We need a floor-standing two-axis servo gantry manipulator for the catalogue: one move along, one up and down. The buyers are small factories that still lift boxes and castings by hand between a conveyor and a raised pallet stand. They have no automation people, so two fitters with a forklift must be able to put it up. Figure on about 100 a year, built to order. It's a mid-priced product: cost matters, but not at the price of call-outs.

It carries 40 kg, gripper included, over at least 3 m along, with the tool face working anywhere from 0.8 to 1.7 m above the floor. I want 1 m/s along and 0.5 m/s up and down with the full load, and it should come back to the same spot within 0.5 mm. It runs two shifts indoors, and nobody will grease it daily. It has to fit a 5 m bay under a 4.3 m ceiling, leave 3.3 m of clear floor for the conveyor, and weigh less than 500 kg so that the customer's forklift can handle it.

It plugs into our existing control cabinet: 220 V, 1.5 kW of motor power in all, and 6 bar air. Our grippers bolt on with four M8 on a 72 mm square and want a G1/8 air port and a 24 V lead. Our floor template has four M16 anchors on a 220 mm square under each foot. If the power goes, the load must stay up. If the controls fail and it runs off the end at full speed with a full load, nothing should break. It'll stand behind the customer's fence, but I also want a stop button on the machine for someone caught inside.

## Design

**What the brief asks in newtons**

1. *Moving masses.* I allow 28 kg for the vertical ram, 35 kg for the carriage and 5 kg for chain and leads. With 40 kg of payload, 108 kg moves along and 68 kg moves up and down. Reaching 1 m/s in half a second means 2 m/s². That takes 108 × 2 = 216 N along and 68 × (9.81 + 2) = 803 N upward, plus friction. Holding the load still takes 667 N.

**A frame that clears the conveyor**

2. *Two columns and one beam.* A single column with a cantilever would need a 3 m arm and a large foot where the conveyor runs. Columns at 4,000 mm centres with 280 mm feet leave 3,720 mm clear. The beam is 4,340 mm over its covers.

3. *A closed tube, laid flat.* The ram hangs 185 mm in front of the beam's middle, so it twists the beam with 667 N × 0.185 m = 123 N m. In a 150 x 100 x 6 tube held at both ends, that moves the lowest tool face about 0.2 mm. An open channel of the same wall would twist hundreds of times more. On edge the tube would be stiffer in bending, but its top could not carry two rails 100 mm apart. A 10 mm wall in beam and columns would add about 106 kg and take the gantry past 500 kg.

4. *Knee braces at 30 degrees.* Without them, 1,060 N at mid-span bends the tube 1.4 mm over 4,000 mm. The braces meet the beam 1,120 mm from its middle. Over the 2,240 mm between them the same load gives about 0.25 mm. They also stiffen the frame against braking. Screws pass through sleeves, so they cannot crush the tubes.

**Guiding a load that hangs in front**

5. *Rails on top of the beam.* Two size 20 profile rails carry four blocks. Ram and payload act 235 mm from the rear rail, so the front pair takes 667 × 235 / 100 = 1,570 N, or 785 N each, against a rating of 17.8 kN. A ground rib locates the rear rail on one flank and the racks on the other, which keeps them parallel.

6. *A one-piece ram.* A telescopic ram would save height but adds a second set of guides and a transfer drive. The ceiling allows a plain ram 1,630 mm long. It is a 60 x 60 aluminium extrusion with a rail on each side and the rack on its back. Hose and tool lead run down its bore.

**One motor size, two ratios**

7. *Rack and pinion on both axes.* A 4 m ball screw with a 28 mm core, simply supported, whips at about 210 rpm, which is 0.11 m/s at 32 mm lead. A belt is fast and cheap, but its stretch changes along the beam, and on the vertical axis a broken belt drops the load. I use module 2 helical racks and 20-tooth pinions, 133.3 mm per turn.

8. *Two 750 W geared servo motors, 2.39 N m at 3,000 rpm.*

| | Along, 5:1 | Vertical, 10:1 |
|---|---|---|
| Speed | 1.33 m/s | 0.67 m/s |
| Rated thrust | 535 N | 1,070 N |
| Needed at 2 m/s² | 216 N + friction | 803 N + friction |
| Peak thrust | 1,600 N | 2,450 N |

Spinning up the rotors takes roughly another 30 N along and 110 N upward, still within the rated thrust. The ratios cannot be swapped. At 5:1 the vertical axis could not hold 667 N within its rating, and at 10:1 the carriage would miss 1 m/s. The output runs in taper roller bearings, because the pinion overhangs.

9. *A brake, no counterweight.* A counterweight would ride on the carriage and add to the mass it accelerates. The vertical motor has a 5 N m spring-applied brake. The load asks 667 × 0.0212 / 10 = 1.4 N m of it, a factor of 3.5.

**Running off the end**

10. *Shock absorbers along the beam.* At 1.33 m/s, 108 kg carries 96 J. The rotor adds about 12 J, and rated thrust over 50 mm adds 27 J: 135 J in all. At its peak of 1,600 N a failed drive adds 80 J instead of 27 J, which makes 188 J. A 20 J rubber buffer cannot take that, and a 150 J hydraulic absorber would be 38 J short. One of 220 J at each end can, at about 3.8 kN. It starts 45 mm before the rubber. The vertical axis has two 20 J buffers downward and one upward. With the drive off, I estimate that they take 37 J and 17 J. Rated thrust over about 15 mm of squeeze adds 16 J, which is 13 J too much either way.

**Leads that move**

11. The longitudinal chain lies in a tray behind the beam. The carriage's deck and pinion guard pass through the space where a shelf under its upper run would go, so that run carries itself over about 2.1 m. The upright chain stands on locking end brackets. The leads to the cabinet end at a socket plate on one column, which also carries a stop button. No two of its six sockets accept the same plug. The other column has a second button, whose lead runs through the beam to the first, in series with it.

**How it is made at 100 a year**

- Frame: sawn tube and laser-cut S235, welded and painted. The beam is stress-relieved and straightened before its seats are milled and ground, because welding would spoil finished seats.
- Carriage: 6061 plate. Deck, upright and side plates are milled for their seats; the stays are laser-cut.
- Ram: 163 m of 6063 profile a year justifies a die. It gives the bore, slots and screw ports without milling; what remains is to machine the seats, ends and holes.
- Small parts: laser-cut or bent sheet, turned free-cutting steel, and one pinion guard sintered in PA12, too few for a mould.
- Bought: rails, blocks, racks, pinions, geared motors, chains, absorbers, sensors, lubricator.

**Putting it up and looking after it**

1. Stand the columns over the floor anchors and run the nuts on, so that they cannot tip. Dowel and bolt on the beam, fit the braces, then level and tighten the feet.
2. Screw down rails and racks, slide on the blocks, then fit the stops.
3. Mount the carriage housing. Set the ram against the dowelled far side plate and tighten the near plate once the ram runs freely.
4. Set each drive into its pocket and push it into mesh with one screw. It comes out the same way, but the vertical drive holds the load, so the ram must hang on a hoist first.
5. Lay leads into the opened chains and draw them through the beam, using the hand holes at its ends. The second stop button's lead goes through the beam from column to column.
6. Prove the brake and the clamp (not in the model yet), each with the other open, before taking away the hoist. One lubricator feeds both racks through felt gears; the blocks have grease nipples.

**Check against the brief**

- Payload of 40 kg: met on drive thrust, 913 N plus friction against 1,070 N, and on guide load. A 12 m/s² stop with the ram lowest adds (40 × 1.27 + 28 × 0.44) × 12 / 0.23 / 2 = 1,650 N to a front block's 785 N, against 17.8 kN.
- Travel of 3 m: met for the tool and for loads under 250 mm deep, 3,500 mm between limit sensors. Missed high up for deeper loads: at 1.7 m the braces leave them about 2.5 m less their own width. Taller columns and a longer ram must lift the braces clear of them, with the upper stop set so that the tool face ends no higher than now, or the ram's top would rise twice as much as the beam. How far, within the 0.5 m left under the ceiling, has to be worked out.
- Tool face from 0.8 to 1.7 m: met, 707 to 1,892 mm between sensors.
- Speeds: met, 1.33 and 0.67 m/s.
- Return within 0.5 mm: to be tested. Tooth play of 0.16 mm and 5 arcmin in the reducer (0.03 mm) leave room. At 2 m/s² the payload bends the lowered ram's profile about 1.4 mm before the rails help, so it must settle. A ram 0.5 m longer would bend about 2.5 times as far.
- 5 m bay and 3.3 m of clear floor: met, about 4,365 mm with the chain's bend at the far end of travel, and 3,720 mm.
- 4.3 m ceiling: met as drawn, about 3.8 m at the top of the raised chain. To be checked again with the taller columns and longer ram.
- Under 500 kg: to be weighed. I estimate 430 kg as drawn. Columns and ram 0.5 m longer would add about 30 kg, and clamp and vertical absorbers come on top.
- Two fitters and a forklift: to be tested. The heaviest lift, the beam, is under 200 kg.
- 220 V, 1.5 kW, 6 bar, gripper and anchor patterns, G1/8 port and 24 V lead: met, with 2 × 750 W at 220 V, air fittings for 10 bar, four M8 on 72 mm, four 18 mm holes on 220 mm, the port in the tool plate and an M8 socket for the lead. Whether the existing cabinet's drives, safety relay and plugs suit the six sockets has to be checked.
- Load stays up without power: met for the ram by the brake's factor of 3.5. Not shown for the gripper, whose valve must keep its grip without 24 V. There is no separate fall arrester, so nobody may work under the ram. A spring-closed clamp on a ram rail must back up the brake, held open by air through its own valve, which vents it whenever the brake closes and leaves the gripper's air on. Room for both in the housing, and a ninth port for the valve's lead, have to be worked out.
- Run-off without damage: missed on the vertical axis if the failed drive keeps pushing. Its buffers are 13 J short even at rated thrust. It needs hydraulic absorbers, sized for its peak of 2,450 N, and their place on the ram has to be worked out. Along the beam the absorber has 220 - 188 = 32 J in hand at the peak of 1,600 N. There, and on both axes with the drive off, it is to be tested: stopping from 1.33 m/s in 50 mm takes 18 m/s², against 12 in a controlled stop, and may shift the near side plate.
- Stop button on the machine: met at the columns, one on each. Someone caught at one column could not reach a button on the other, 4 m away. Missed at mid-span, 2 m from either: a pull-cord switch along the beam, in the same stop circuit, must be added.
- Two shifts without daily greasing: to be tested. How long the lubricator's 60 cm³ lasts, and how often the eight blocks need the grease gun, must be settled first.
- Mid price: not costed. Parts and labour have to be priced before release.

Trade-offs I accept, and points still open:

- The ram's axis is 125 mm in front of the columns, so loads more than 250 mm deep must keep away from the columns, and from the braces until these are lifted.
- The tool reaches one vertical plane only.
- A controlled stop from full speed takes 75 mm, but at the far end the absorber begins 55 mm after the limit sensor. The last 20 mm are spent in it.
- The near side plate holds by friction alone. This stays open: its grip at 18 m/s² has to be worked out, and if that falls short, the plate must be dowelled once set.
- The absorbers' supplier must confirm 220 J in an M25 body with 50 mm of stroke.
- The chain suppliers must confirm the free span and the stop strength. The upright loop may swing about 120 mm in an emergency stop.

**What comes next**

1. Fix the height of the columns and the ram's length, since the ram's weight bears on the rest.
2. Size and draw the clamp, the vertical absorbers and the pull cord.
3. Hold the release until all this is done, the suppliers have confirmed their parts, the open checks and the price are settled and the open tests are passed: the model below has none of these changes yet.

design.py (build123d, millimetres) builds the pieces and their assembly, and ends with product, the parts list, where each made piece names the folder of its shop programs. Its other words: bodies: what moves as one, the first standing still; joins: how the copies of a body hold; joints: a tree, each at 0 in the pose drawn; stops: copies that meet at the end of a range; loops: pins that close a linkage; couples: gears, screws, belts and cables; followers: pushed along until they touch; cables: drawn only; order: each copy with the way it comes from, and how far; show: about six seconds of the product at work; stands: false if it is held, hung or bolted down; mounted: what a wall, door or bench holds; carries: the load of its use; yearly: how many are made in a year; spec: the ratings, loads, sizes and flows of such a product; drives: what moves each axis; tools: tool points with their payload. Part 1 of 4:

FILE: design.py
"""Two-axis servo gantry manipulator: a beam on two braced columns, a carriage (X) and a ram (Z), both on rack and pinion."""
from math import acos, ceil, cos, degrees, hypot, pi, radians, sin, tan

from build123d import *


UP, DOWN, RIGHT, LEFT, BACK, FRONT = (0, 0, 1), (0, 0, -1), (1, 0, 0), (-1, 0, 0), (0, 1, 0), (0, -1, 0)
ON = (Align.CENTER, Align.CENTER, Align.MIN)
SIDES = (-1, 1)
SITE = Rot(0, 0, 90)  # sizes are in the gantry's own frame, x along the beam and the ram toward -y; this stands it in the hall

# ---------------------------------------------------------------- screws and their holes, by thread
PITCH = {4: 0.7, 5: 0.8, 6: 1, 8: 1.25, 16: 2}
CORE = {4: 3.3, 5: 4.2, 6: 5, 8: 6.8, 16: 14}
CLEAR = {4: 4.5, 5: 5.5, 6: 6.6, 8: 9, 16: 17.5}
HEAD = {4: 7, 5: 8.5, 6: 10, 8: 13, 16: 24}
KEY = {4: 3, 5: 4, 6: 5, 8: 6, 16: 14}
FLATS = {5: 8, 6: 10, 8: 13, 16: 19, 20: 24, 25: 32}  # from 16 up, thin nuts of fine pitch
BUTTON = {5: (9.5, 2.75, 3), 6: (10.5, 3.3, 4)}  # ISO 7380: head, its height, key
COUNTERBORE = {4: 8, 5: 10, 6: 11, 8: 14}
SINK = {4: 4.5, 5: 5.5, 6: 6.5, 8: 8.5}
RUN_OUT = 2.5  # pitches of core hole under a blind thread
M8_DEEP, M6_DEEP, SMALL_THREAD_DEEP, STAY_THREAD_DEEP = 21, 14.5, 11, 12  # blind threads
WASHER_T, LOCK_WASHER_T = 1.6, 0.7
DOWEL, DOWEL_SLOT = 6, (9, 6.03)  # the second dowel of a pair stands in a slot that points at the first
LEAD_IN = 0.5

# ---------------------------------------------------------------- columns
SPAN, PAYLOAD = 4000, 40  # mm, kg
COLUMN, COLUMN_LENGTH = 120, 1800
WALL, TUBE_R = 6, 12  # of columns and beam
FOOT, FOOT_T, FOOT_R = 280, 15, 10
ANCHOR_D, ANCHOR_AT, LEVEL_AT, LEVELLER_L, DRAIN_D = 18, 110, 60, 16, 20  # M16 floor anchors, and sunk screws that jack the foot 5 mm onto shims
ANCHORS = [(a * ANCHOR_AT, b * ANCHOR_AT) for a in SIDES for b in SIDES]
LEVELLERS = [(a * ANCHOR_AT, b * LEVEL_AT, FOOT_T) for a in SIDES for b in SIDES]
GUSSET_T, SNIPE = 10, 10
FOOT_GUSSET = [(SNIPE, 0), (75, 0), (75, 85), (25, 200), (0, 200), (0, SNIPE)]
HEAD_GUSSET = [(SNIPE, 0), (100, 0), (100, 50), (15, 165), (0, 165), (0, SNIPE)]
FLANGE_L, FLANGE_W, FLANGE_T, FLANGE_R = 340, 220, 20, 5
FLANGE_X, FLANGE_Y, FLANGE_DOWEL, CABLE_WAY = 130, 92, 10, 70  # dowels and cable way
FLANGE_TAPPED = [(a * FLANGE_X, -FLANGE_Y, FLANGE_T) for a in SIDES]
FLANGE_CLEAR = [(a * FLANGE_X, FLANGE_Y, FLANGE_T) for a in SIDES]
FLANGE_DOWELS = [(0, b * FLANGE_Y, FLANGE_T) for b in SIDES]
COLUMN_TOP = FOOT_T + COLUMN_LENGTH

# ---------------------------------------------------------------- beam
BEAM_W, BEAM_H, BEAM_LENGTH = 150, 100, 4330
BEAM_Z = COLUMN_TOP + 2 * FLANGE_T  # its underside
STRIP_T, RIB_H = 10, 3
SEAT_Z = BEAM_Z + BEAM_H + STRIP_T  # rails and racks lie here
COVER_T, COVER_R = 5, 3
HAND_HOLE, HAND_HOLE_R, HAND_HOLE_AT = (104, 72), 12, (0, -STRIP_T / 2)  # in each end cover, by the corner that the cables turn
HAND_LID, HAND_LID_T, HAND_LID_R, HAND_LID_SCREW = (136, 88), 2, 6, (61, 32)
RAIL_Y, FRONT_RAIL, REAR_RAIL = 50, 4320, 4240
RAIL_STRIP_W, RACK_STRIP_W = 25, 60
RACK_STRIP_JOINT = 90  # each strip lies in two lengths, which the mill's table takes one after the other
STOP_X, STOP_Y = 2150, 33
STOP_L, STOP_W, STOP_H, STOP_SCREW_Y, STOP_SINK = 30, 70, 57, 20, 16
STOP_DOWEL, STOP_DOWEL_DEEP = 10, 12  # takes the knock
STOP_PAD_W = 60
BUFFER_Z = 40  # over the stop's foot
X_BUFFER, Z_BUFFER = (30, 30, 8, 20), (30, 30, 8, 16)  # diameter, height, stud, stud's length
ABSORBER_D, ABSORBER_L, ABSORBER_STROKE, ABSORBER_NUT_T = 25, 130, 50, 8  # M25 x 1.5, between the rails
ABSORBER_Z, ABSORBER_LEAD = 10, 45  # over the rails' seat; the stroke that it has made when the deck meets the buffer
ROD_D, ROD_GUIDE, PISTON_D, PISTON_L, PLUNGER_CAP_D, PLUNGER_CAP_L = 8, 20, 16, 10, 22, 15
HOLDER_L, HOLDER_W, HOLDER_H, HOLDER_HOLE, HOLDER_SET_BACK = 30, 40, 37, 25.5, 20
STRIKER_L, STRIKER_W, STRIKER_H, STRIKER_SCREW = 60, 35, 30, 19  # under the deck
FLAG_L, FLAG_DOWN, FLAG_T = 300, 28, 3
FLAG_OUT, FLAG_TOP = (40, 20), (82, 88)  # the near ledge is wide and low, the far one narrow and high, so that each sensor reads one only
FLAG_SCREWS = [(x, -FLAG_T, -18) for x in (-120, 0, 120)]
CABLE_EXIT_X, CABLE_EXIT_Z, CABLE_EXIT = -100, 47, 64  # in the beam's back

# ---------------------------------------------------------------- knee braces
BRACE, BRACE_WALL, BRACE_R, BRACE_ANGLE, BRACE_Z = 80, 4, 8, 30, 1365
BRACE_PLATE_W, BRACE_PLATE_T, BRACE_PLATE_R, PAD_T = 100, 15, 5, 10
KNEE_PLATE_L, KNEE_SCREW = 200, (85, 38)  # on the column: length; screws along and across
TOP_PLATE_L, TOP_SCREW = 260, (112, 26)  # under the beam
KNEE_X = SPAN / 2 - COLUMN / 2 - BRACE_PLATE_T
BRACE_RISE = BEAM_Z - PAD_T - BRACE_PLATE_T - BRACE_Z
BRACE_LENGTH = BRACE_RISE / sin(radians(BRACE_ANGLE))
BRACE_TOP_X = KNEE_X - BRACE_RISE / tan(radians(BRACE_ANGLE))
BRACE_VENT = 14
SLEEVE_D, SLEEVE_WALL, SLEEVE_HOLE, BRACE_HOLE = 14, 2.5, 15, 10  # sleeves keep the screws from crushing the tubes
KNEE_SLEEVE_L, BEAM_SLEEVE_L = COLUMN - WALL, BEAM_H - WALL

# ---------------------------------------------------------------- profile rails, size 20, and their blocks
RAIL_W, RAIL_H, RAIL_WAIST, RAIL_PITCH, RAIL_SINK = 20, 17.5, 14.6, 60, 8.5
FOOT_CHAMFER = 0.8  # on rails and racks, to clear the root of a shoulder
BLOCK_H, BLOCK_GAP, BLOCK_L, BLOCK_STEEL, BLOCK_PLAY = 30, 4.6, 77.5, 50.5, 0.15
X_BLOCK = dict(body=44, width=44, along=36, across=32, thread=5, deep=6)
Z_BLOCK = dict(body=42, width=63, along=40, across=53, thread=6, deep=10)

# ---------------------------------------------------------------- helical racks, module 2, and pinions
MODULE, TOOTH_PITCH, PRESSURE, BACKLASH = 2, 20 / 3, 20, 0.16
HELIX = acos(pi * MODULE / TOOTH_PITCH)  # 19 degrees 31 minutes 42 seconds
PINION_TEETH, FELT_TEETH = 20, 18
PINION_R, FELT_R = (teeth * TOOTH_PITCH / 2 / pi for teeth in (PINION_TEETH, FELT_TEETH))
RACK, RACK_L, SHORT_RACK_L, RACK_PITCH, RACK_HOLE_LINE, RACK_DOWEL_END, RACK_DOWEL_L, RACK_SINK = 24, 1000, 500, 125, 8, 31.7, 32, 7
RACK_GAP, RACK_PILOT = 0.2, 5.7  # between two lengths; the dowel holes as sold
MESH = RACK - MODULE + PINION_R  # from the rack's back to the pinion's axis
RACK_DROP = 50  # from the reducer's flange to the rack's seat
PINION_W, KEY_W, KEY_L, KEY_Z = 26, 6, 20, -36
SHAFT_D, SHOULDER_Z, SHAFT_END, CENTRE_THREAD, CENTRE_DEEP = 22, -12, -48, 8, 19  # a 90 frame reducer's shaft, 22 x 36, with its centre hole to DIN 332-2
PINION_Z = -RACK_DROP - (PINION_W - RACK) / 2
COLLAR_D, RETAINER_T, SPIGOT_D, SPIGOT_L, SLIP = 30, 5, 21.8, 2.5, 0.04
SPACER_L = SHOULDER_Z - PINION_Z - PINION_W
COUNTERSINK_D = 18  # ISO 10642 M8
FELT_AT, FELT_Y = 12 * TOOTH_PITCH, FELT_R - PINION_R
SPINDLE_D, SPINDLE_HEAD_D, SPINDLE_HEAD_T, SPINDLE_L, SPINDLE_THREAD_DEEP = 14, 20, 3, 30.3, 12
SPINDLE_FEED_Z, SPINDLE_FEED_D = -36, 2
BOLT_D, BOLT_L, BOLT_HEAD_T, BOLT_THREAD_L, BOLT_PORT_DEEP = 8, 30, 8, 15, 6  # hollow, it holds the spindle from behind

# ---------------------------------------------------------------- drives; z runs from the reducer's flange to the motor, y away from the rack
PLATE_T = 20  # deck and upright
MOUNT_L, MOUNT_W, MOUNT_T, MOUNT_R = 128, 96, 10, 8  # the reducer plate
MOUNT_SLOTS = [(a * 56, b * 20) for a in SIDES for b in SIDES]
BACK_OFF, TAKE_UP, POCKET_PLAY, POCKET_R, PINION_WAY, PUSH_WALL, PUSH_Z = 6, 1, 0.2, 7, 64, 20, -6
DRIVE_EDGE = MOUNT_W / 2 + BACK_OFF + PUSH_WALL
REDUCER, REDUCER_PILOT, REDUCER_CIRCLE, REDUCER_BODY = 90, 80, 100, 84  # the 90 frame flange, with four plain holes for M6
REDUCER_PILOT_L, REDUCER_FLANGE_T = 9, 10
RING_Z, INPUT_Z, FRAME_Z, HEAD_Z, DRIVE_L = 24, 54, 80, 106, 136  # where the black ring, the bright band, the round frame and the square head begin, and the end
PLANET_Z, PLANET_W, PLANET_PIN = 33, 14, 10
X_STAGE = dict(module=1, sun=18, planet=27, shift=0)  # 5:1
Z_STAGE = dict(module=0.7, sun=12, planet=48, shift=0.3)  # 10:1
INPUT_D, INPUT_FLOOR, MOTOR, MOTOR_CORNERS, HEAD_EDGE = 96, 5, 100, 130, 2
SHIELD_T, COVER_WALL, COVER_CIRCLE = 4, 2, 114
STATOR_D, STATOR_BORE, STACK, END_TURNS, AIR_GAP = 90, 60, (68, 94), 5, 0.6  # 16 kPa in the air gap at rated torque
SUN_SHANK, SUN_SEAT = 10, (53, 66)  # pressed into the rotor's shaft
BRAKE_Z, BRAKE_D, BRAKE_L, LINING_D, LINING_T, BRAKE_GAP = HEAD_Z + SHIELD_T, 83, 17, 72, 3, 0.2  # a thin spring-applied brake
ENCODER_Z, BOARD_D, BOARD_T, BOARD_UP = BRAKE_Z + BRAKE_L, 60, 1.6, 3.5
MOTOR_SOCKETS, SOCKET_Z, SOCKET_PAD = (-18, 18), (FRAME_Z + HEAD_Z) / 2, (58, 20)
SOCKET_D, PLUG_OUT, PLUG_TAIL = (16, 12), (34, 18), 28  # power M16 x 1 and encoder M12 x 1: neither takes the other's plug
FRONT_BEARING, REAR_BEARING = (20, 42, 12), (12, 24, 6)  # 6004 and 6901, sealed
FRONT_BEARING_Z, REAR_BEARING_Z = INPUT_Z + 1, HEAD_Z - REAR_BEARING[2]
# Two taper roller bearings 32005 stand back to back, so that their loads act 25 apart. The front one takes 2.5 times the tooth force:
# 6.5 kN at the peak of Z against 32.5 kN static, and 1.7 kN under ram and payload against 27 kN dynamic.
OUTPUT_BEARING, OUTPUT_CUP_W, OUTPUT_BACKS = (25, 47, 15), 11.5, (10.5, 12.5)  # the cups' backs lie on a rib of the housing
ROLLERS, ROLLER_L, ROLLER_AT, ROLLER_LEAN, ROLLER_TAPER, ROLLER_APEX = 19, 10, 74.5, 14, 2, -65  # all its cones meet at the apex
PUSH_SCREW_L = 45
GUARD_X, GUARD_Y, GUARD_FLOOR, GUARD_WALL, GUARD_R = (-28, 105), (-16, 31), -58, 3, 6  # the room round the X pinion and felt gear
GUARD_LIP, GUARD_FLANGE, GUARD_FLANGE_T, GUARD_SCREWS = 6, 70, 5, [(-18, 62), (95, 62)]
MOTOR_TORQUE, MOTOR_PEAK, MOTOR_RPM, EFFICIENCY, REDUCER_PEAK = 2.39, 7.16, 3000, 0.95, 52


def square(circle, z):
    """Four points at 45 degrees on a bolt circle."""
    return [(a * circle / 2 * cos(pi / 4), b * circle / 2 * cos(pi / 4), z) for a in SIDES for b in SIDES]


def corners(along, across, z):
    return [(a * along, b * across, z) for a in SIDES for b in SIDES]


def row(length, pitch):
    """Hole positions, centred on a length that lies about 0."""
    count = int((length - 14) // pitch) + 1
    return [(k - (count - 1) / 2) * pitch for k in range(count)]


def rack_screws(length):
    return [length / 2 + x for x in row(length, RACK_PITCH)]


def rack_dowels(length):
    return [RACK_DOWEL_END, length - RACK_DOWEL_END]


# ---------------------------------------------------------------- carriage; its origin is on the ram's axis, level with the deck's top
RAM_X, RAM_Y, DECK_Z = 30, -185, SEAT_Z + RACK_DROP
RAM, RAM_LENGTH, RAM_Z = 60, 1630, 875
RACK_Y = 80  # the X rack's back, from the beam's middle
SHOULDER = (RAIL_W / 2, RACK_Y - RAIL_Y)  # the flanks of the rib between master rail and racks, from the rail's middle
DECK_L, DECK_FRONT, DECK_BACK, DECK_WING, DECK_R, BLOCK_X = 340, 68, 270, 50, 10, 115
X_PINION = (-68, RACK_Y + MESH - RAM_Y)
DECK_END = X_PINION[1] + DRIVE_EDGE
DECK_OUTLINE = [(-DECK_L / 2, DECK_FRONT), (DECK_L / 2, DECK_FRONT), (DECK_L / 2, DECK_BACK), (DECK_WING, DECK_BACK), (DECK_WING, DECK_END), (-DECK_L / 2, DECK_END)]
X_RACK_START = RAM_X + X_PINION[0] - 2 * RACK_L
X_RACKS = [X_RACK_START + k * RACK_L for k in range(4)]
X_BLOCKS = [(a * BLOCK_X, b * RAIL_Y - RAM_Y) for b in SIDES for a in SIDES]
DECK_BLOCK_SCREWS = [(x + u, y + v, 0) for x, y in X_BLOCKS for u, v, _ in corners(X_BLOCK["along"] / 2, X_BLOCK["across"] / 2, 0)]
HOUSING_H, SIDE_T, SIDE_FRONT = 265, 15, -60
SIDE_X = RAM / 2 + BLOCK_H  # the side plates' inner faces
SIDE_MID, SIDE_OUT = SIDE_X + SIDE_T / 2, SIDE_X + SIDE_T
UPRIGHT_BACK, UPRIGHT_MID = DECK_FRONT + PLATE_T, DECK_FRONT + PLATE_T / 2
Z_PINION = (MESH - RACK_HOLE_LINE, 192)  # x, z
UPRIGHT_RIGHT = Z_PINION[0] + DRIVE_EDGE
UPRIGHT_SCREW_X, UPRIGHT_DOWEL_X, DOWEL_DEEP = (-45, 0, 45, 95), (-22, 78), 12
SIDE_SCREW_Z, SIDE_DOWEL_Z, POCKET_SCREW_SINK, DOWEL_SINK = (22, 88, 240), (55, 226), 14, 9.5
CHANNEL_DEEP, CHANNEL_PLAY = 3, 1  # the far blocks lie in a channel, against its rear wall
Z_BLOCK_Z = (57, 217)
SIDE_BLOCK_SCREWS = [(v, z + u) for z in Z_BLOCK_Z for u, v, _ in corners(Z_BLOCK["along"] / 2, Z_BLOCK["across"] / 2, 0)]
RELIEF_Y, RELIEF_L, RELIEF_R, RELIEF_DEEP = 36, 56, 7, 6  # lets the Z pinion back out of mesh
LID_T, LID_R, LID_SCREW_Y = 4, 2, (41, 58)  # over and under the Z pinion
LID_OUTLINE = [(x - SIDE_MID, y) for x, y in ((19, 32), (35, 32), (35, 12), (50, 12), (50, 6), (SIDE_OUT, 6), (SIDE_OUT, 67), (19, 67))]  # round rack, ram, rail and nipple
FILLER_L, FILLER_W, FILLER_T, FILLER_SCREW, FILLER_Z = 76, 20, 10, 24, sum(Z_BLOCK_Z) / 2  # between the far blocks
TIE_L, TIE_H, TIE_T = 2 * SIDE_OUT, 20, 25  # let into the side plates' corners, flush all round
TIE_Y, TIE_Z = SIDE_FRONT + TIE_T / 2, (TIE_H, HOUSING_H - TIE_H)  # their seats
STAY_T, STAY_R = 10, 9  # the open triangular gussets
STAY_X = (-SIDE_OUT - STAY_T, UPRIGHT_RIGHT)
STAY_OUTLINE = [(DECK_FRONT + u, v) for u, v in ((0, 0), (170, 0), (170, 40), (22, HOUSING_H), (0, HOUSING_H))]
STAY_WINDOW = [(DECK_FRONT + u, v) for u, v in ((30, 25), (152, 25), (30, 210))]
STAY_SCREW_Z, STAY_FOOT_Y = (45, 140, 215), (160, 215)
NEAR_SCREW_AT = (11, 25)  # the near side plate has no dowels: four screws grip each end, so far above and below a screw of the stay
NEAR_SCREW_Z = sorted(z + a * u for z in STAY_SCREW_Z[::2] for a in SIDES for u in NEAR_SCREW_AT)
BACK_SCREW_Z = dict(zip(SIDES, (NEAR_SCREW_Z, SIDE_SCREW_Z)))  # through the upright, into the near and the far side plate
BOX_AT, BOX_L, BOX_W, BOX_H, BOX_SCREW, BOX_PLUG_H = (15, 195), 160, 26, 16, 73, 18  # junction box
BOX_PORTS = [16 * (k - 3.5) for k in range(8)]
LUBE_AT, LUBE_W, LUBE_L, LUBE_H, LUBE_SCREW = (146, 185), 44, 70, 18, 28  # lubricator

# ---------------------------------------------------------------- ram; its origin is the middle of the profile's lower end
SKIM, RAM_R = 0.5, 2
RAIL_SEAT, RAIL_RIB_W = (-RAIL_W / 2 - 1, RAIL_W / 2), 4  # a groove between two ribs; the rail lies against the rear one
RAM_BORE, RAM_BORE_R = (26, 48), 4
RAM_PORTS, RAM_PORT_DEEP = [(a * 21.5, b * 19) for a in SIDES for b in SIDES], 21  # screw ports
SLOT_MOUTH, SLOT_LIP, SLOT_W, SLOT_DEEP = 8, 3, 16, 12
RACK_SEAT_Y = UPRIGHT_BACK - RACK_DROP
RAM_RIB = (-13, 10)
Z_RAIL, NUT_BAR_W, NUT_BAR_T = 1600, 15, 6
Z_RACK_START = DECK_Z + Z_PINION[1] - 189 * TOOTH_PITCH - RAM_Z
Z_RACKS = [(Z_RACK_START, RACK_L), (Z_RACK_START + RACK_L, SHORT_RACK_L)]
TOOL, TOOL_T, TOOL_R, TOOL_SQUARE, TONGUE_W, TONGUE_Y = 90, 18, 7, 72, 44, -65
TOOL_OUTLINE = [(-TOOL / 2, -TOOL / 2), (-TONGUE_W / 2, -TOOL / 2), (-TONGUE_W / 2, TONGUE_Y), (TONGUE_W / 2, TONGUE_Y), (TONGUE_W / 2, -TOOL / 2), (TOOL / 2, -TOOL / 2), (TOOL / 2, TOOL / 2), (-TOOL / 2, TOOL / 2)]
GRIPPER_DOWELS = {6: (-37, -18), 8: (37, 18)}  # unequal, so that a gripper goes on one way only
RAM_DOWEL_Y, RAM_BOSS_D, TOOL_DOWEL_L = (-RAM_BORE[1] / 2, 31), 12, 20  # they locate the tool plate on the ram
AIR_AT, AIR_D, AIR_PITCH, AIR_CORE, AIR_DEEP, AIR_WAY = (0, 6), 9.73, 0.907, 8.8, 8, 5  # G1/8
TOOL_SOCKET_Y, TOOL_SOCKET_D, TOOL_SOCKET_PITCH, TOOL_SOCKET_L, TOOL_SOCKET_DEEP = -6, 10, 0.75, 10, 12
LEAD_POCKET, LEAD_POCKET_DEEP, LEAD_WAY = (22, 8), 13, 6  # where the tool's lead turns toward its socket
RELEASE_Z, RELEASE_D = 26, 14  # in the ram's back, to reach the air fitting's release ring
Z_BUFFER_X, Z_BUFFER_Y = 19, -50  # two under the cap, where the ram's weight adds to the blow
RAM_STOP_W, RAM_STOP_L, RAM_STOP_H, RAM_STOP_SCREW, RAM_STOP_DEEP = 40, 30, 30, 12, 18
CAP_W, CAP_BACK, CAP_T, CAP_R = 70, 44, 18, 5

# ---------------------------------------------------------------- travel from buffer to buffer, and its sensors
X_RANGE = [a * (STOP_X - STOP_L / 2 - X_BUFFER[1] - DECK_L / 2) - RAM_X for a in SIDES]
Z_RANGE = [DECK_Z + HOUSING_H - (RAM_Z + RAM_LENGTH - Z_BUFFER[1]), DECK_Z - (RAM_Z + RAM_STOP_H + Z_BUFFER[1])]
X_OVERRUN, Z_OVERRUN = 100, 45  # from a limit sensor to its buffer at least; from full speed the drives stop X in 75 and Z in 25
ABSORBER_X = X_RANGE[1] + RAM_X + STRIKER_L / 2 - ABSORBER_LEAD + PLUNGER_CAP_L + ABSORBER_STROKE  # the front of its body
SENSOR_D, SENSOR_L, SENSOR_GAP, SENSOR_NUT_T, SENSOR_HOLE = 8, 40, 1.5, 4, 8.5
HANGER_T, HANGER_W, HANGER_Y, HANGER_DROP, HANGER_OUT, HANGER_TOP = 4, 40, 88, 50, 54, -2
HANGER_SCREWS = [(-DECK_L / 2, y, -PLATE_T / 2) for y in (84, 100)]
NEAR_FACE, FAR_FACE = (BEAM_Z + top + SENSOR_GAP - DECK_Z for top in FLAG_TOP)
X_SENSOR_AT = [(-192, 78, NEAR_FACE), (-202, 98, FAR_FACE), (-212, 78, NEAR_FACE)]  # near limit, far limit, origin
FLAG_X = (-2010, RAM_X + X_RANGE[1] - X_OVERRUN + X_SENSOR_AT[1][0] + FLAG_L / 2)  # both lie toward -x, as the sensors do on the carriage
Z_SENSOR_X, Z_SENSOR_Z = -22, (30, 50, 115)  # origin, upper limit, lower limit
Z_FLAG_L, Z_FLAG_W, Z_FLAG_H, Z_FLAG_R = 70, 12, 25, 1  # it covers the overrun and the buffer's squeeze
Z_FLAG_EAR, Z_FLAG_EAR_H = 14, 9  # its screws lie beyond the sensors' range
Z_FLAG_Z = [DECK_Z - RAM_Z + z - end + a * (Z_FLAG_L / 2 - Z_OVERRUN) for a, z, end in zip(SIDES, Z_SENSOR_Z[1:], Z_RANGE[::-1])]

# ---------------------------------------------------------------- cable chains: 35 x 65 along X, 25 x 38 along Z
X_LINK_H, X_CHAIN_W, X_LINKS, X_CHAIN_TO = 50, 81, 41, (52, 190)  # height, width, links, and the last pin from the first: along and across
Z_LINK_H, Z_CHAIN_W, Z_LINKS, Z_CHAIN_TO = 35, 55, 31, (100, 122)
CHEEK, BAR_T, LINK_PLAY = 4, 5, 0.25
# The peg stops each link at straight and at its full turn; bend counts the links in the half circle. The cross bars of Z leave only small windows.
# The upper run of X carries itself on its pegs, from the bend to the carriage, over the whole travel.
# The loop of Z stands on its pegs alone when X starts and stops.
X_LINK = dict(pitch=56, height=X_LINK_H, width=X_CHAIN_W, bar=16, bar_t=7.5, pin=14, peg=8, peg_at=17, turn=53, bend=3.5)
Z_LINK = dict(pitch=50, height=Z_LINK_H, width=Z_CHAIN_W, bar=32, bar_t=BAR_T, pin=10, peg=6, peg_at=11.5, turn=50, bend=3.7)
X_LANES = {"X power": (8, 22), "X encoder": (6, 13), "Z power": (9, 3), "Z encoder": (6, -6), "trunk": (7, -14), "air": (8, -23)}  # diameter and place
Z_LANES, GRIP_T = {"air": (8, 8), "tool": (4, -8)}, 5
X_CHAIN_X, X_CHAIN_Y, X_CHAIN_END, X_CHAIN_SCREW = 95, 160, 50, (38, 15)
Z_CHAIN_X, Z_CHAIN_END, Z_CHAIN_EAR, Z_CHAIN_SCREW = 10, 35, 40, 34
TRAY_W, TRAY_H, TRAY_T, TRAY_Z, TRAY_FROM, TRAY_L = 90, 35, 2, 1880, -10, 2180
X_CHAIN_Z = TRAY_Z + TRAY_T + X_LINK_H / 2
BRACKET_W, BRACKET_T, BRACKET_OUT, BRACKET_H, BRACKET_SCREW = 50, 4, 125, 64, (14, 54)
BRACKET_X = [140 + 640 * k for k in range(4)]
ARM_W, ARM_T, ARM_FROM, ARM_WEB, ARM_TO, ARM_SCREW_X = 50, 3, 8, 42, 96, 20
POST, POST_WALL, POST_R, POST_FROM, POST_CAP_T = 50, 2, 4, 77, 8
POST_TOP = RAM_Z + RAM_LENGTH + CAP_T - Z_CHAIN_TO[0] - DECK_Z
EAR_T, EAR_W, EAR_H, EAR_Z, EAR_SCREW = 4, 80, 80, 137, (33, 30)
POST_X = -SIDE_OUT - EAR_T - POST / 2
POST_CAP_L, POST_CAP_W, POST_CAP_R = 56, 84, 4
CHAIN_WAY, CHAIN_WAY_R = (22, 36), 6
CAP_WAY, CAP_WAY_X = (18, 34), 4

# ---------------------------------------------------------------- socket plate on the far column's outer face
PANEL_Z, PANEL_W, PANEL_H, PANEL_T, PANEL_R = 1000, 96, 250, 5, 5
PANEL_WAYS = [(88, 40), (8, CABLE_WAY), (-68, CABLE_WAY)]  # in the column, behind it: height and diameter
PANEL_SCREWS = [(a * 38, b * 115) for a in SIDES for b in SIDES]
STOP_BUTTON_AT, STOP_BUTTON_HOLE = (0, PANEL_WAYS[0][0]), 22.3
BUTTON_PLATE_H, BUTTON_PLATE_SCREWS = 76, [(a * 38, b * 28) for a in SIDES for b in SIDES]  # for the second button, as high on the near column
SOCKET_BACK, SOCKET_NUT_T, SOCKET_PLAY = 14, 3, 0.3
POWER_SOCKETS, POWER_THREAD = [(-16, 23), (16, 23)], 20  # X, Z
SIGNAL_SOCKETS, SIGNAL_THREAD = [(-16, -7), (16, -7), (-16, -53), (16, -53)], 16  # X and Z encoders, sensors, stop circuit
AIR_INLET_AT, AIR_INLET_THREAD, EARTH_AT = (16, -83), 14, (-16, -83)


def pivots(pitch, headings):
    """The pins of a cable chain, from its fixed end, in the plane of its loop."""
    pins = [(0, 0)]
    for heading in headings:
        pins.append((pins[-1][0] + pitch * cos(radians(heading)), pins[-1][1] + pitch * sin(radians(heading))))
    return pins


def chain_headings(size, links, end):
    """Straight, round the bend and straight again, until the last pin lies at end."""
    pitch, bend = size["pitch"], size["bend"]
    start, turn = (links + end[0] / pitch - bend) / 2, 180
    for _ in range(60):
        headings = [turn * min(max((k - start) / bend, 0), 1) for k in range(links)]
        x, y = pivots(pitch, headings)[-1]
        start += (end[0] - x) / pitch / 2
        turn += degrees((y - end[1]) / pitch / (links - start))
    return headings


ARM_H = X_CHAIN_Z + X_CHAIN_TO[1] - X_LINK_H / 2 - DECK_Z
ARM_Y = X_CHAIN_Y - RAM_Y
ARM_CHAIN_X = X_CHAIN_X + X_CHAIN_TO[0] - X_CHAIN_SCREW[0] - RAM_X


# ================================================================ features that pieces share
def facing(points, way):
    """A place at each point, with z along way."""
    return [Location(Plane(origin=point, z_dir=way)) for point in points]


def drilled(points, way, d, depth):
    with Locations(*facing(points, way)):
        Cylinder(d / 2, depth, align=ON, mode=Mode.SUBTRACT)


def tapped(points, way, thread, depth):
    """Blind threads, with the core hole that the tap runs out in."""
    drilled(points, way, CORE[thread], depth + RUN_OUT * PITCH[thread])
    drilled(points, way, thread, depth)


def counterbored(points, way, thread, through, sink=None):
    drilled(points, way, CLEAR[thread], through)
    drilled(points, way, COUNTERBORE[thread], sink or SINK[thread])


def dowel_slot(point, way, along):
    with BuildSketch(Plane(origin=point, x_dir=along, z_dir=way)) as slot:
        SlotOverall(*DOWEL_SLOT)
    extrude(slot.sketch, DOWEL_DEEP, mode=Mode.SUBTRACT)


def disc(d, low, high, mode=Mode.ADD):
    with Locations((0, 0, low)):
        Cylinder(d / 2, high - low, align=ON, mode=mode)


def polygon(points, radius=0):
    face = Face(Wire.make_polygon(points))
    if face.normal_at().Z < 0:
        return polygon(points[::-1], radius)
    return face.fillet_2d(radius, face.vertices()) if radius else face


def tube_section(w, h, wall, radius):
    with BuildSketch() as section:
        RectangleRounded(w, h, radius)
        RectangleRounded(w - 2 * wall, h - 2 * wall, radius - wall, mode=Mode.SUBTRACT)
    return section.sketch


def bent_section(points, t):
    """Sheet of thickness t along a middle line, bent at each corner with an inside radius of t."""
    with BuildSketch() as section:
        with BuildLine():
            FilletPolyline(*points, radius=1.5 * t)
        trace(line_width=t)
    return section.sketch


def hexagon(flats):
    with BuildSketch() as shape:
        RegularPolygon(flats / 2, 6, major_radius=False)
    return shape.sketch


def pocket(place):
    """The seat of a reducer plate, with the way for the pinion, the plate's threads and the push screw's."""
    extrude(place * Pos(0, (BACK_OFF - TAKE_UP) / 2) * pocket_outline(), -MOUNT_T, mode=Mode.SUBTRACT)
    inward, outward = -Plane(place).z_dir, Plane(place).y_dir
    drilled([on(place, 0, (BACK_OFF - TAKE_UP) / 2, 0)], inward, PINION_WAY, PLATE_T)
    drilled([on(place, x, y, 0) for x, y in MOUNT_SLOTS], inward, 6, PLATE_T)
    drilled([on(place, 0, DRIVE_EDGE, PUSH_Z)], -outward, 6, PUSH_WALL)


def pocket_outline():
    with BuildSketch() as outline:
        RectangleRounded(MOUNT_L + POCKET_PLAY, MOUNT_W + BACK_OFF + TAKE_UP, POCKET_R)
    return outline.sketch


def on(place, x, y, z):
    """Where a point of a placed frame lies."""
    return tuple((place * Pos(x, y, z)).position)


X_POCKET = Pos(*X_PINION, 0)
Z_POCKET = Location(Plane(origin=(Z_PINION[0], UPRIGHT_BACK, Z_PINION[1]), x_dir=UP, z_dir=BACK))
X_FELT, Z_FELT = X_POCKET * Pos(FELT_AT, FELT_Y), Z_POCKET * Pos(-FELT_AT, FELT_Y)


# ================================================================ columns and braces
def make_foot():
    with BuildPart() as foot:
        with BuildSketch():
            RectangleRounded(FOOT, FOOT, FOOT_R)
            Circle(DRAIN_D / 2, mode=Mode.SUBTRACT)
            with Locations(*ANCHORS):
                Circle(ANCHOR_D / 2, mode=Mode.SUBTRACT)
        extrude(amount=FOOT_T)
        drilled(LEVELLERS, DOWN, 16, FOOT_T)
    return foot.part


def knee_holes(side):
    return [(side * COLUMN / 2, v, BRACE_Z - FOOT_T + u) for u, v, _ in corners(*KNEE_SCREW, 0)]


PANEL_HOLES = [(COLUMN / 2, u, PANEL_Z - FOOT_T + v) for u, v in PANEL_SCREWS]


def column_tube(outer):
    with BuildPart() as column:
        extrude(tube_section(COLUMN, COLUMN, WALL, TUBE_R), COLUMN_LENGTH)
        for side, d in ((outer, SLEEVE_HOLE), (-outer, BRACE_HOLE)):
            drilled(knee_holes(side), (-side, 0, 0), d, WALL)
    return column.part


def make_near_column():
    middle = PANEL_Z - FOOT_T + STOP_BUTTON_AT[1]
    with BuildPart() as column:
        add(column_tube(-1))
        drilled([(-COLUMN / 2, 0, middle)], RIGHT, PANEL_WAYS[0][1], WALL)
        drilled([(-COLUMN / 2, u, middle + v) for u, v in BUTTON_PLATE_SCREWS], RIGHT, 5, WALL)
    return column.part


def make_far_column():
    with BuildPart() as column:
        add(column_tube(1))
        for z, d in PANEL_WAYS:
            drilled([(COLUMN / 2, 0, PANEL_Z - FOOT_T + z)], LEFT, d, WALL)
        drilled(PANEL_HOLES, LEFT, 5, WALL)
    return column.part


def sleeve(length):
    """Passes through one wall of a tube and bears on the other."""
    with BuildPart() as spacer:
        disc(SLEEVE_D, -length, 0)
        disc(SLEEVE_D - 2 * SLEEVE_WALL, -length, 0, Mode.SUBTRACT)
    return spacer.part


def make_knee_sleeve():
    return sleeve(KNEE_SLEEVE_L)


def make_beam_sleeve():
    return sleeve(BEAM_SLEEVE_L)


def make_foot_gusset():
    with BuildPart() as gusset:
        extrude(polygon(FOOT_GUSSET), GUSSET_T)
    return gusset.part


def make_head_gusset():
    with BuildPart() as gusset:
        extrude(polygon(HEAD_GUSSET), GUSSET_T)
    return gusset.part


def make_flange_plate():
    """Caps a column and, turned over, seats the beam. The rear screws go in from below, since the rack overhangs them."""
    with BuildPart() as plate:
        with BuildSketch():
            RectangleRounded(FLANGE_L, FLANGE_W, FLANGE_R)
            Circle(CABLE_WAY / 2, mode=Mode.SUBTRACT)
        extrude(amount=FLANGE_T)
        drilled(FLANGE_TAPPED, DOWN, 16, FLANGE_T)
        drilled(FLANGE_CLEAR, DOWN, CLEAR[16], FLANGE_T)
        drilled(FLANGE_DOWELS, DOWN, FLANGE_DOWEL, FLANGE_T)
    return plate.part


def make_brace():
    with BuildPart() as brace:
        extrude(Plane.YZ.offset(BRACE_LENGTH / 2) * tube_section(BRACE, BRACE, BRACE_WALL, BRACE_R), BRACE_LENGTH, both=True)
        slope = radians(BRACE_ANGLE)
        split(bisect_by=Plane(origin=(0, 0, 0), z_dir=(cos(slope), 0, -sin(slope))))
        split(bisect_by=Plane(origin=(BRACE_LENGTH, 0, 0), z_dir=(-sin(slope), 0, -cos(slope))))
    return brace.part


def make_knee_plate():
    with BuildPart() as plate:
        with BuildSketch():
            RectangleRounded(KNEE_PLATE_L, BRACE_PLATE_W, BRACE_PLATE_R)
        extrude(amount=BRACE_PLATE_T)
        drilled(corners(*KNEE_SCREW, BRACE_PLATE_T), DOWN, 8, BRACE_PLATE_T)
        drilled([(0, 0, BRACE_PLATE_T)], DOWN, BRACE_VENT, BRACE_PLATE_T)
    return plate.part


def make_brace_top_plate():
    with BuildPart() as plate:
        with BuildSketch():
            RectangleRounded(TOP_PLATE_L, BRACE_PLATE_W, BRACE_PLATE_R)
        extrude(amount=BRACE_PLATE_T)
        drilled(corners(*TOP_SCREW, BRACE_PLATE_T), DOWN, 8, BRACE_PLATE_T)
    return plate.part


def make_brace_pad():
    with BuildPart() as pad:
        with BuildSketch():
            RectangleRounded(TOP_PLATE_L, BRACE_PLATE_W, BRACE_PLATE_R)
        extrude(amount=PAD_T)
        drilled(corners(*TOP_SCREW, PAD_T), DOWN, BRACE_HOLE, PAD_T)
    return pad.part


def make_socket_plate():
    with BuildPart() as plate:
        with BuildSketch():
            RectangleRounded(PANEL_W, PANEL_H, PANEL_R)
            for spots, d in (([STOP_BUTTON_AT], STOP_BUTTON_HOLE), (POWER_SOCKETS, POWER_THREAD + SOCKET_PLAY), (SIGNAL_SOCKETS, SIGNAL_THREAD + SOCKET_PLAY), ([AIR_INLET_AT], AIR_INLET_THREAD), ([EARTH_AT], 6), (PANEL_SCREWS, CLEAR[5])):
                with Locations(*spots):
                    Circle(d / 2, mode=Mode.SUBTRACT)
        extrude(amount=PANEL_T)
    return plate.part


def make_button_plate():
    """Carries the second stop button, on the near column."""
    with BuildPart() as plate:
        with BuildSketch():
            RectangleRounded(PANEL_W, BUTTON_PLATE_H, PANEL_R)
            Circle(STOP_BUTTON_HOLE / 2, mode=Mode.SUBTRACT)
            with Locations(*BUTTON_PLATE_SCREWS):
                Circle(CLEAR[5] / 2, mode=Mode.SUBTRACT)
        extrude(amount=PANEL_T)
    return plate.part


# ================================================================ beam; its origin is the middle of its underside
BEAM_BRACE_HOLES = [(a * BRACE_TOP_X + u, v, BEAM_H) for a in SIDES for u, v, _ in corners(*TOP_SCREW, 0)]
BEAM_EXIT = (CABLE_EXIT_X, BEAM_W / 2, CABLE_EXIT_Z)
BEAM_FLAG_HOLES = [(x + u, -BEAM_W / 2, top + w) for x, top in zip(FLAG_X, FLAG_TOP) for u, _, w in FLAG_SCREWS]
BEAM_TRAY_HOLES = [(x + a * BRACKET_SCREW[0], BEAM_W / 2, TRAY_Z - BRACKET_T + BRACKET_SCREW[1] - BEAM_Z) for x in BRACKET_X for a in SIDES]


def make_beam():
    with BuildPart() as beam:
        extrude(Plane.YZ * Pos(0, BEAM_H / 2) * tube_section(BEAM_W, BEAM_H, WALL, TUBE_R), BEAM_LENGTH / 2, both=True)
        drilled(BEAM_BRACE_HOLES, DOWN, SLEEVE_HOLE, WALL)
        drilled(BEAM_BRACE_HOLES, DOWN, BRACE_HOLE, BEAM_H)
        drilled(BEAM_FLAG_HOLES, BACK, 5, WALL)
        drilled(BEAM_TRAY_HOLES, FRONT, 6, WALL)
        drilled([(a * SPAN / 2, 0, 0) for a in SIDES], UP, CABLE_WAY, WALL)
        drilled([BEAM_EXIT], FRONT, CABLE_EXIT, WALL)
    return beam.part


HAND_LID_HOLES = [(HAND_HOLE_AT[0] + u, HAND_HOLE_AT[1] + v, COVER_T) for u, v, _ in corners(*HAND_LID_SCREW, 0)]


def make_end_cover():
    with BuildPart() as cover:
        with BuildSketch():
            RectangleRounded(BEAM_W, BEAM_H + STRIP_T, COVER_R)
            with Locations(HAND_HOLE_AT):
                RectangleRounded(*HAND_HOLE, HAND_HOLE_R, mode=Mode.SUBTRACT)
        extrude(amount=COVER_T)
        drilled(HAND_LID_HOLES, DOWN, 5, COVER_T)
    return cover.part


def make_hand_hole_lid():
    with BuildPart() as lid:
        with BuildSketch():
            RectangleRounded(*HAND_LID, HAND_LID_R)
        extrude(amount=HAND_LID_T)
        drilled(corners(*HAND_LID_SCREW, 0), UP, CLEAR[5], HAND_LID_T)
    return lid.part


RAIL_STRIP_L = FRONT_RAIL / 2
RAIL_STRIP_HOLES = [(x, 0, STRIP_T) for x in row(RAIL_STRIP_L, RAIL_PITCH)]
RACK_STRIP_LENGTHS = [(-REAR_RAIL / 2, RACK_STRIP_JOINT), (RACK_STRIP_JOINT, REAR_RAIL / 2)]
RACK_STRIP_RAIL_HOLES = [(x, 0, STRIP_T) for x in row(REAR_RAIL, RAIL_PITCH)]
RACK_STRIP_RACK_HOLES = [(start + x, RACK_Y + RACK_HOLE_LINE - RAIL_Y, STRIP_T) for start in X_RACKS for x in rack_screws(RACK_L)]
RACK_STRIP_DOWELS = [(start + x, RACK_Y + RACK_HOLE_LINE - RAIL_Y, STRIP_T) for start in X_RACKS for x in rack_dowels(RACK_L)]


def make_rail_strip():
    with BuildPart() as strip:
        Box(RAIL_STRIP_L, RAIL_STRIP_W, STRIP_T, align=ON)
        drilled(RAIL_STRIP_HOLES, DOWN, 5, STRIP_T)
    return strip.part


def within(points, start, end):
    return [point for point in points if start < point[0] < end]


def rack_strip(start, end):
    """Seats the master rail against one flank of its rib and the racks against the other; y = 0 is the rail's middle."""
    with BuildPart() as strip:
        with Locations(((start + end) / 2, (RACK_STRIP_W - RAIL_STRIP_W) / 2, 0)):
            Box(end - start, RACK_STRIP_W, STRIP_T, align=ON)
        with Locations(((start + end) / 2, sum(SHOULDER) / 2, STRIP_T)):
            Box(end - start, SHOULDER[1] - SHOULDER[0], RIB_H, align=ON)
        drilled(within(RACK_STRIP_RAIL_HOLES, start, end), DOWN, 5, STRIP_T)
        drilled(within(RACK_STRIP_RACK_HOLES, start, end), DOWN, 6, STRIP_T)
        drilled(within(RACK_STRIP_DOWELS, start, end), DOWN, DOWEL, STRIP_T)
    return strip.part


def make_rack_strip():
    return rack_strip(*RACK_STRIP_LENGTHS[0])


def make_far_rack_strip():
    return rack_strip(*RACK_STRIP_LENGTHS[1])


HOLDER_MOUTH = (HOLDER_L / 2, 0, STRIP_T + ABSORBER_Z)


def make_absorber_holder():
    """Welded to the beam along both its sides; the absorber's two nuts clamp its ends."""
    with BuildPart() as holder:
        Box(HOLDER_L, HOLDER_W, HOLDER_H, align=ON)
        drilled([HOLDER_MOUTH], LEFT, HOLDER_HOLE, HOLDER_L)
    return holder.part


def make_stop_pad():
    with BuildPart() as pad:
        Box(STOP_L, STOP_PAD_W, STRIP_T, align=ON)
        drilled([(0, b * STOP_SCREW_Y, STRIP_T) for b in SIDES], DOWN, 8, STRIP_T)
        drilled([(0, 0, STRIP_T)], DOWN, STOP_DOWEL, STRIP_T)
    return pad.part


def make_stop_block():
    with BuildPart() as block:
        Box(STOP_L, STOP_W, STOP_H, align=ON)
        counterbored([(0, b * STOP_SCREW_Y, STOP_H) for b in SIDES], DOWN, 8, STOP_H, STOP_SINK)
        drilled([(STOP_L / 2, 0, BUFFER_Z)], LEFT, 8, STOP_L)
        drilled([(0, 0, 0)], UP, STOP_DOWEL, STOP_DOWEL_DEEP)
    return block.part


NEAR_FLAG_LINE, FAR_FLAG_LINE = ([(-FLAG_T / 2, -FLAG_DOWN), (-FLAG_T / 2, -FLAG_T / 2), (-out, -FLAG_T / 2)] for out in FLAG_OUT)


def ledge(line):
    """The X sensors read its top."""
    with BuildPart() as flag:
        extrude(Plane.YZ * bent_section(line, FLAG_T), FLAG_L / 2, both=True)
        drilled(FLAG_SCREWS, BACK, CLEAR[5], FLAG_T)
    return flag.part


def make_near_flag():
    return ledge(NEAR_FLAG_LINE)


def make_far_flag():
    return ledge(FAR_FLAG_LINE)


TRAY_HOLES = [(X_CHAIN_X - X_CHAIN_SCREW[0] - TRAY_FROM, b * X_CHAIN_SCREW[1], TRAY_T) for b in SIDES]


def make_tray():
    """A length of cold-formed steel channel, drawn without its corner radii"""
    with BuildPart() as tray:
        with BuildSketch(Plane.YZ):
            Rectangle(TRAY_W, TRAY_H, align=(Align.CENTER, Align.MIN))
            with Locations((0, TRAY_T)):
                Rectangle(TRAY_W - 2 * TRAY_T, TRAY_H, align=(Align.CENTER, Align.MIN), mode=Mode.SUBTRACT)
        extrude(amount=TRAY_L)
        drilled(TRAY_HOLES, DOWN, CLEAR[5], TRAY_T)
    return tray.part


BRACKET_LINE = [(BRACKET_T / 2, BRACKET_H), (BRACKET_T / 2, BRACKET_T / 2), (BRACKET_OUT, BRACKET_T / 2)]
BRACKET_HOLES = [(a * BRACKET_SCREW[0], BRACKET_T, BRACKET_SCREW[1]) for a in SIDES]


def make_tray_bracket():
    with BuildPart() as bracket:
        extrude(Plane.YZ * bent_section(BRACKET_LINE, BRACKET_T), BRACKET_W / 2, both=True)
        drilled(BRACKET_HOLES, FRONT, CLEAR[6], BRACKET_T)
    return bracket.part


# ================================================================ carriage
DECK_UPRIGHT_SCREWS = [(x, UPRIGHT_MID, -PLATE_T) for x in UPRIGHT_SCREW_X]

DECK_DOWELS = [(x, UPRIGHT_MID, 0) for x in UPRIGHT_DOWEL_X]
DECK_STAY_SCREWS = [(x + STAY_T / 2, y, -PLATE_T) for x in STAY_X for y in STAY_FOOT_Y]
DECK_BOX_SCREWS = [(BOX_AT[0] + a * BOX_SCREW, BOX_AT[1], 0) for a in SIDES]
DECK_LUBE_SCREWS = [(LUBE_AT[0], LUBE_AT[1] + b * LUBE_SCREW, 0) for b in SIDES]
DECK_ARM_SCREWS = [(ARM_SCREW_X, ARM_Y + b * X_CHAIN_SCREW[1], 0) for b in SIDES]
DECK_GUARD_SCREWS = [on(X_POCKET, x, y, -PLATE_T) for x, y in GUARD_SCREWS]
DECK_STRIKER_SCREWS, DECK_STRIKER_DOWEL = [(a * STRIKER_SCREW, -RAM_Y, 0) for a in SIDES], (0, -RAM_Y, 0)


def make_deck():
    """The carriage plate, on the four X blocks."""
    with BuildPart() as deck:
        extrude(polygon(DECK_OUTLINE, DECK_R), -PLATE_T)
        pocket(X_POCKET)
        drilled([on(X_FELT, 0, 0, 0)], DOWN, CLEAR[BOLT_D], PLATE_T)
        counterbored(DECK_BLOCK_SCREWS, DOWN, 5, PLATE_T)
        counterbored(DECK_UPRIGHT_SCREWS, UP, 8, PLATE_T)
        counterbored(DECK_STAY_SCREWS, UP, 5, PLATE_T)
        counterbored(DECK_STRIKER_SCREWS, DOWN, 8, PLATE_T)
        drilled(DECK_DOWELS, DOWN, DOWEL, PLATE_T)
        drilled([DECK_STRIKER_DOWEL], DOWN, STOP_DOWEL, PLATE_T)
        tapped(DECK_BOX_SCREWS, DOWN, 4, SMALL_THREAD_DEEP)
        tapped(DECK_LUBE_SCREWS + DECK_ARM_SCREWS, DOWN, 5, SMALL_THREAD_DEEP)
        tapped(DECK_GUARD_SCREWS, UP, 5, SMALL_THREAD_DEEP)
        tapped(HANGER_SCREWS, RIGHT, 4, SMALL_THREAD_DEEP)
    return deck.part


STRIKER_HOLES = [(a * STRIKER_SCREW, 0, STRIKER_H) for a in SIDES]


def make_striker():
    """Hangs between the rails and meets a shock absorber at each end of the beam."""
    with BuildPart() as striker:
        Box(STRIKER_L, STRIKER_W, STRIKER_H, align=ON)
        tapped(STRIKER_HOLES, DOWN, 8, M8_DEEP)
        drilled([(0, 0, STRIKER_H)], DOWN, STOP_DOWEL, STOP_DOWEL_DEEP)
    return striker.part


UPRIGHT_POCKET_SCREW = (SIDE_MID, UPRIGHT_BACK, SIDE_SCREW_Z[-1])  # a button head, under the reducer plate
UPRIGHT_SIDE_SCREWS = [(a * SIDE_MID, UPRIGHT_BACK, z) for a in SIDES for z in BACK_SCREW_Z[a]][:-1]
UPRIGHT_SIDE_DOWELS = [(SIDE_MID, UPRIGHT_BACK, z) for z in SIDE_DOWEL_Z]
UPRIGHT_SENSORS = [(Z_SENSOR_X, UPRIGHT_BACK, z) for z in Z_SENSOR_Z]
UPRIGHT_FOOT_SCREWS = [(x, UPRIGHT_MID, 0) for x in UPRIGHT_SCREW_X]
UPRIGHT_LEFT_SCREWS, UPRIGHT_RIGHT_SCREWS = ([(x, UPRIGHT_MID, z) for z in STAY_SCREW_Z] for x in (-SIDE_OUT, UPRIGHT_RIGHT))
UPRIGHT_OUTLINE = [(-SIDE_OUT, 0), (UPRIGHT_RIGHT, 0), (UPRIGHT_RIGHT, HOUSING_H), (-SIDE_OUT, HOUSING_H)]


def make_upright():
    """The housing's back: it carries the Z drive and the side plates."""
    with BuildPart() as upright:
        extrude(Plane.XZ.offset(-UPRIGHT_BACK) * polygon(UPRIGHT_OUTLINE), PLATE_T)
        pocket(Z_POCKET)
        drilled([on(Z_FELT, 0, 0, 0)], FRONT, CLEAR[BOLT_D], PLATE_T)
        counterbored(UPRIGHT_SIDE_SCREWS, FRONT, 6, PLATE_T)
        counterbored([UPRIGHT_POCKET_SCREW], FRONT, 6, PLATE_T, POCKET_SCREW_SINK)
        drilled(UPRIGHT_SIDE_DOWELS, FRONT, DOWEL, PLATE_T)
        drilled(UPRIGHT_SENSORS, FRONT, SENSOR_D, PLATE_T)
        tapped(UPRIGHT_FOOT_SCREWS, UP, 8, M8_DEEP)
        dowel_slot(DECK_DOWELS[0], UP, RIGHT)
        drilled(DECK_DOWELS[1:], UP, DOWEL, DOWEL_DEEP)
        tapped(UPRIGHT_LEFT_SCREWS, RIGHT, 6, STAY_THREAD_DEEP)
        tapped(UPRIGHT_RIGHT_SCREWS, LEFT, 6, STAY_THREAD_DEEP)
    return upright.part


STAY_HOLES = [(STAY_T, UPRIGHT_MID, z) for z in STAY_SCREW_Z] + [(STAY_T, UPRIGHT_BACK + PUSH_Z, Z_PINION[1])]
STAY_FOOT_HOLES = [(STAY_T / 2, y, 0) for y in STAY_FOOT_Y]


def make_stay():
    with BuildPart() as stay:
        extrude(Plane.YZ * polygon(STAY_OUTLINE), STAY_T)
        extrude(Plane.YZ * polygon(STAY_WINDOW, STAY_R), STAY_T, mode=Mode.SUBTRACT)
        drilled(STAY_HOLES, LEFT, CLEAR[6], STAY_T)
        tapped(STAY_FOOT_HOLES, UP, 5, STAY_THREAD_DEEP)
    return stay.part


SIDE_OUTLINE = [(SIDE_FRONT, 0), (DECK_FRONT, 0), (DECK_FRONT, HOUSING_H), (SIDE_FRONT, HOUSING_H)]
SIDE_BACK_HOLES = {a: [(0, DECK_FRONT, z) for z in BACK_SCREW_Z[a]] for a in SIDES}
SIDE_TIE_HOLES = [((0, TIE_Y, z), way) for z, way in zip(TIE_Z, (UP, DOWN))]
SIDE_DOWELS = [(0, DECK_FRONT, z) for z in SIDE_DOWEL_Z]
SIDE_TOP_HOLES, SIDE_BOTTOM_HOLES = ([(0, y, z) for y in LID_SCREW_Y] for z in (HOUSING_H, 0))
SIDE_FILLER_HOLES = [(SIDE_T / 2, 0, FILLER_Z + a * FILLER_SCREW) for a in SIDES]
SIDE_POST_HOLES = [(-SIDE_T / 2, u, EAR_Z + v) for u, v, _ in corners(*EAR_SCREW, 0)]


def side_block_holes(side):
    return [(side * SIDE_T / 2, y, z) for y, z in SIDE_BLOCK_SCREWS]


def side_plate(side, lands=()):
    with BuildPart() as plate:
        extrude(Plane.YZ * polygon(SIDE_OUTLINE), SIDE_T / 2, both=True)
        for front, back in lands:
            with Locations((-SIDE_T / 2, front, 0)):
                Box(CHANNEL_DEEP, back - front, HOUSING_H, align=(Align.MAX, Align.MIN, Align.MIN))
        with Locations(*[(0, TIE_Y, z) for z in (TIE_H / 2, HOUSING_H - TIE_H / 2)]):  # seats of the tie bars
            Box(TIE_L, TIE_T, TIE_H, mode=Mode.SUBTRACT)
        counterbored(side_block_holes(side), (-side, 0, 0), 6, SIDE_T)
        tapped(SIDE_BACK_HOLES[side], FRONT, 6, M6_DEEP)
        for mouth, way in SIDE_TIE_HOLES:
            tapped([mouth], way, 6, M6_DEEP)
    return plate.part


def make_near_side_plate():
    """It floats on its screws until the ram runs freely, and carries the chain's post."""
    with BuildPart() as plate:
        add(side_plate(-1))
        drilled(SIDE_POST_HOLES, RIGHT, 5, SIDE_T)
    return plate.part


CHANNEL = (-Z_BLOCK["width"] / 2 - CHANNEL_PLAY, Z_BLOCK["width"] / 2)


def make_far_side_plate():
    """The master side: dowelled to the upright, with a shoulder for its blocks."""
    with BuildPart() as plate:
        add(side_plate(1, [(SIDE_FRONT, CHANNEL[0]), (CHANNEL[1], DECK_FRONT)]))
        with BuildSketch(Plane.YZ.offset(-SIDE_T / 2 - CHANNEL_DEEP)):
            with Locations((DECK_FRONT, Z_PINION[1])):
                RectangleRounded(2 * (DECK_FRONT - RELIEF_Y), RELIEF_L, RELIEF_R)
        extrude(amount=CHANNEL_DEEP + RELIEF_DEEP, mode=Mode.SUBTRACT)
        dowel_slot(SIDE_DOWELS[0], FRONT, UP)
        drilled(SIDE_DOWELS[1:], FRONT, DOWEL, DOWEL_DEEP)
        tapped(SIDE_TOP_HOLES, DOWN, 4, SMALL_THREAD_DEEP)
        tapped(SIDE_BOTTOM_HOLES, UP, 4, SMALL_THREAD_DEEP)
        counterbored(SIDE_FILLER_HOLES, LEFT, 4, SIDE_T)
    return plate.part


LID_HOLES = [(0, y) for y in LID_SCREW_Y]


def make_z_pinion_guard():
    """Closes the gap between the ram and the far side plate, at the top and at the bottom."""
    with BuildPart() as lid:
        with BuildSketch():
            add(polygon(LID_OUTLINE, LID_R))
            with Locations(*LID_HOLES):
                Circle(CLEAR[4] / 2, mode=Mode.SUBTRACT)
        extrude(amount=LID_T)
    return lid.part


FILLER_HOLES = [(a * FILLER_SCREW, 0, FILLER_T) for a in SIDES]


def make_filler_bar():
    """Keeps fingers out of the slot beside the rail, which leads to the Z pinion."""
    with BuildPart() as bar:
        Box(FILLER_L, FILLER_W, FILLER_T, align=ON)
        drilled(FILLER_HOLES, DOWN, 4, FILLER_T)
    return bar.part
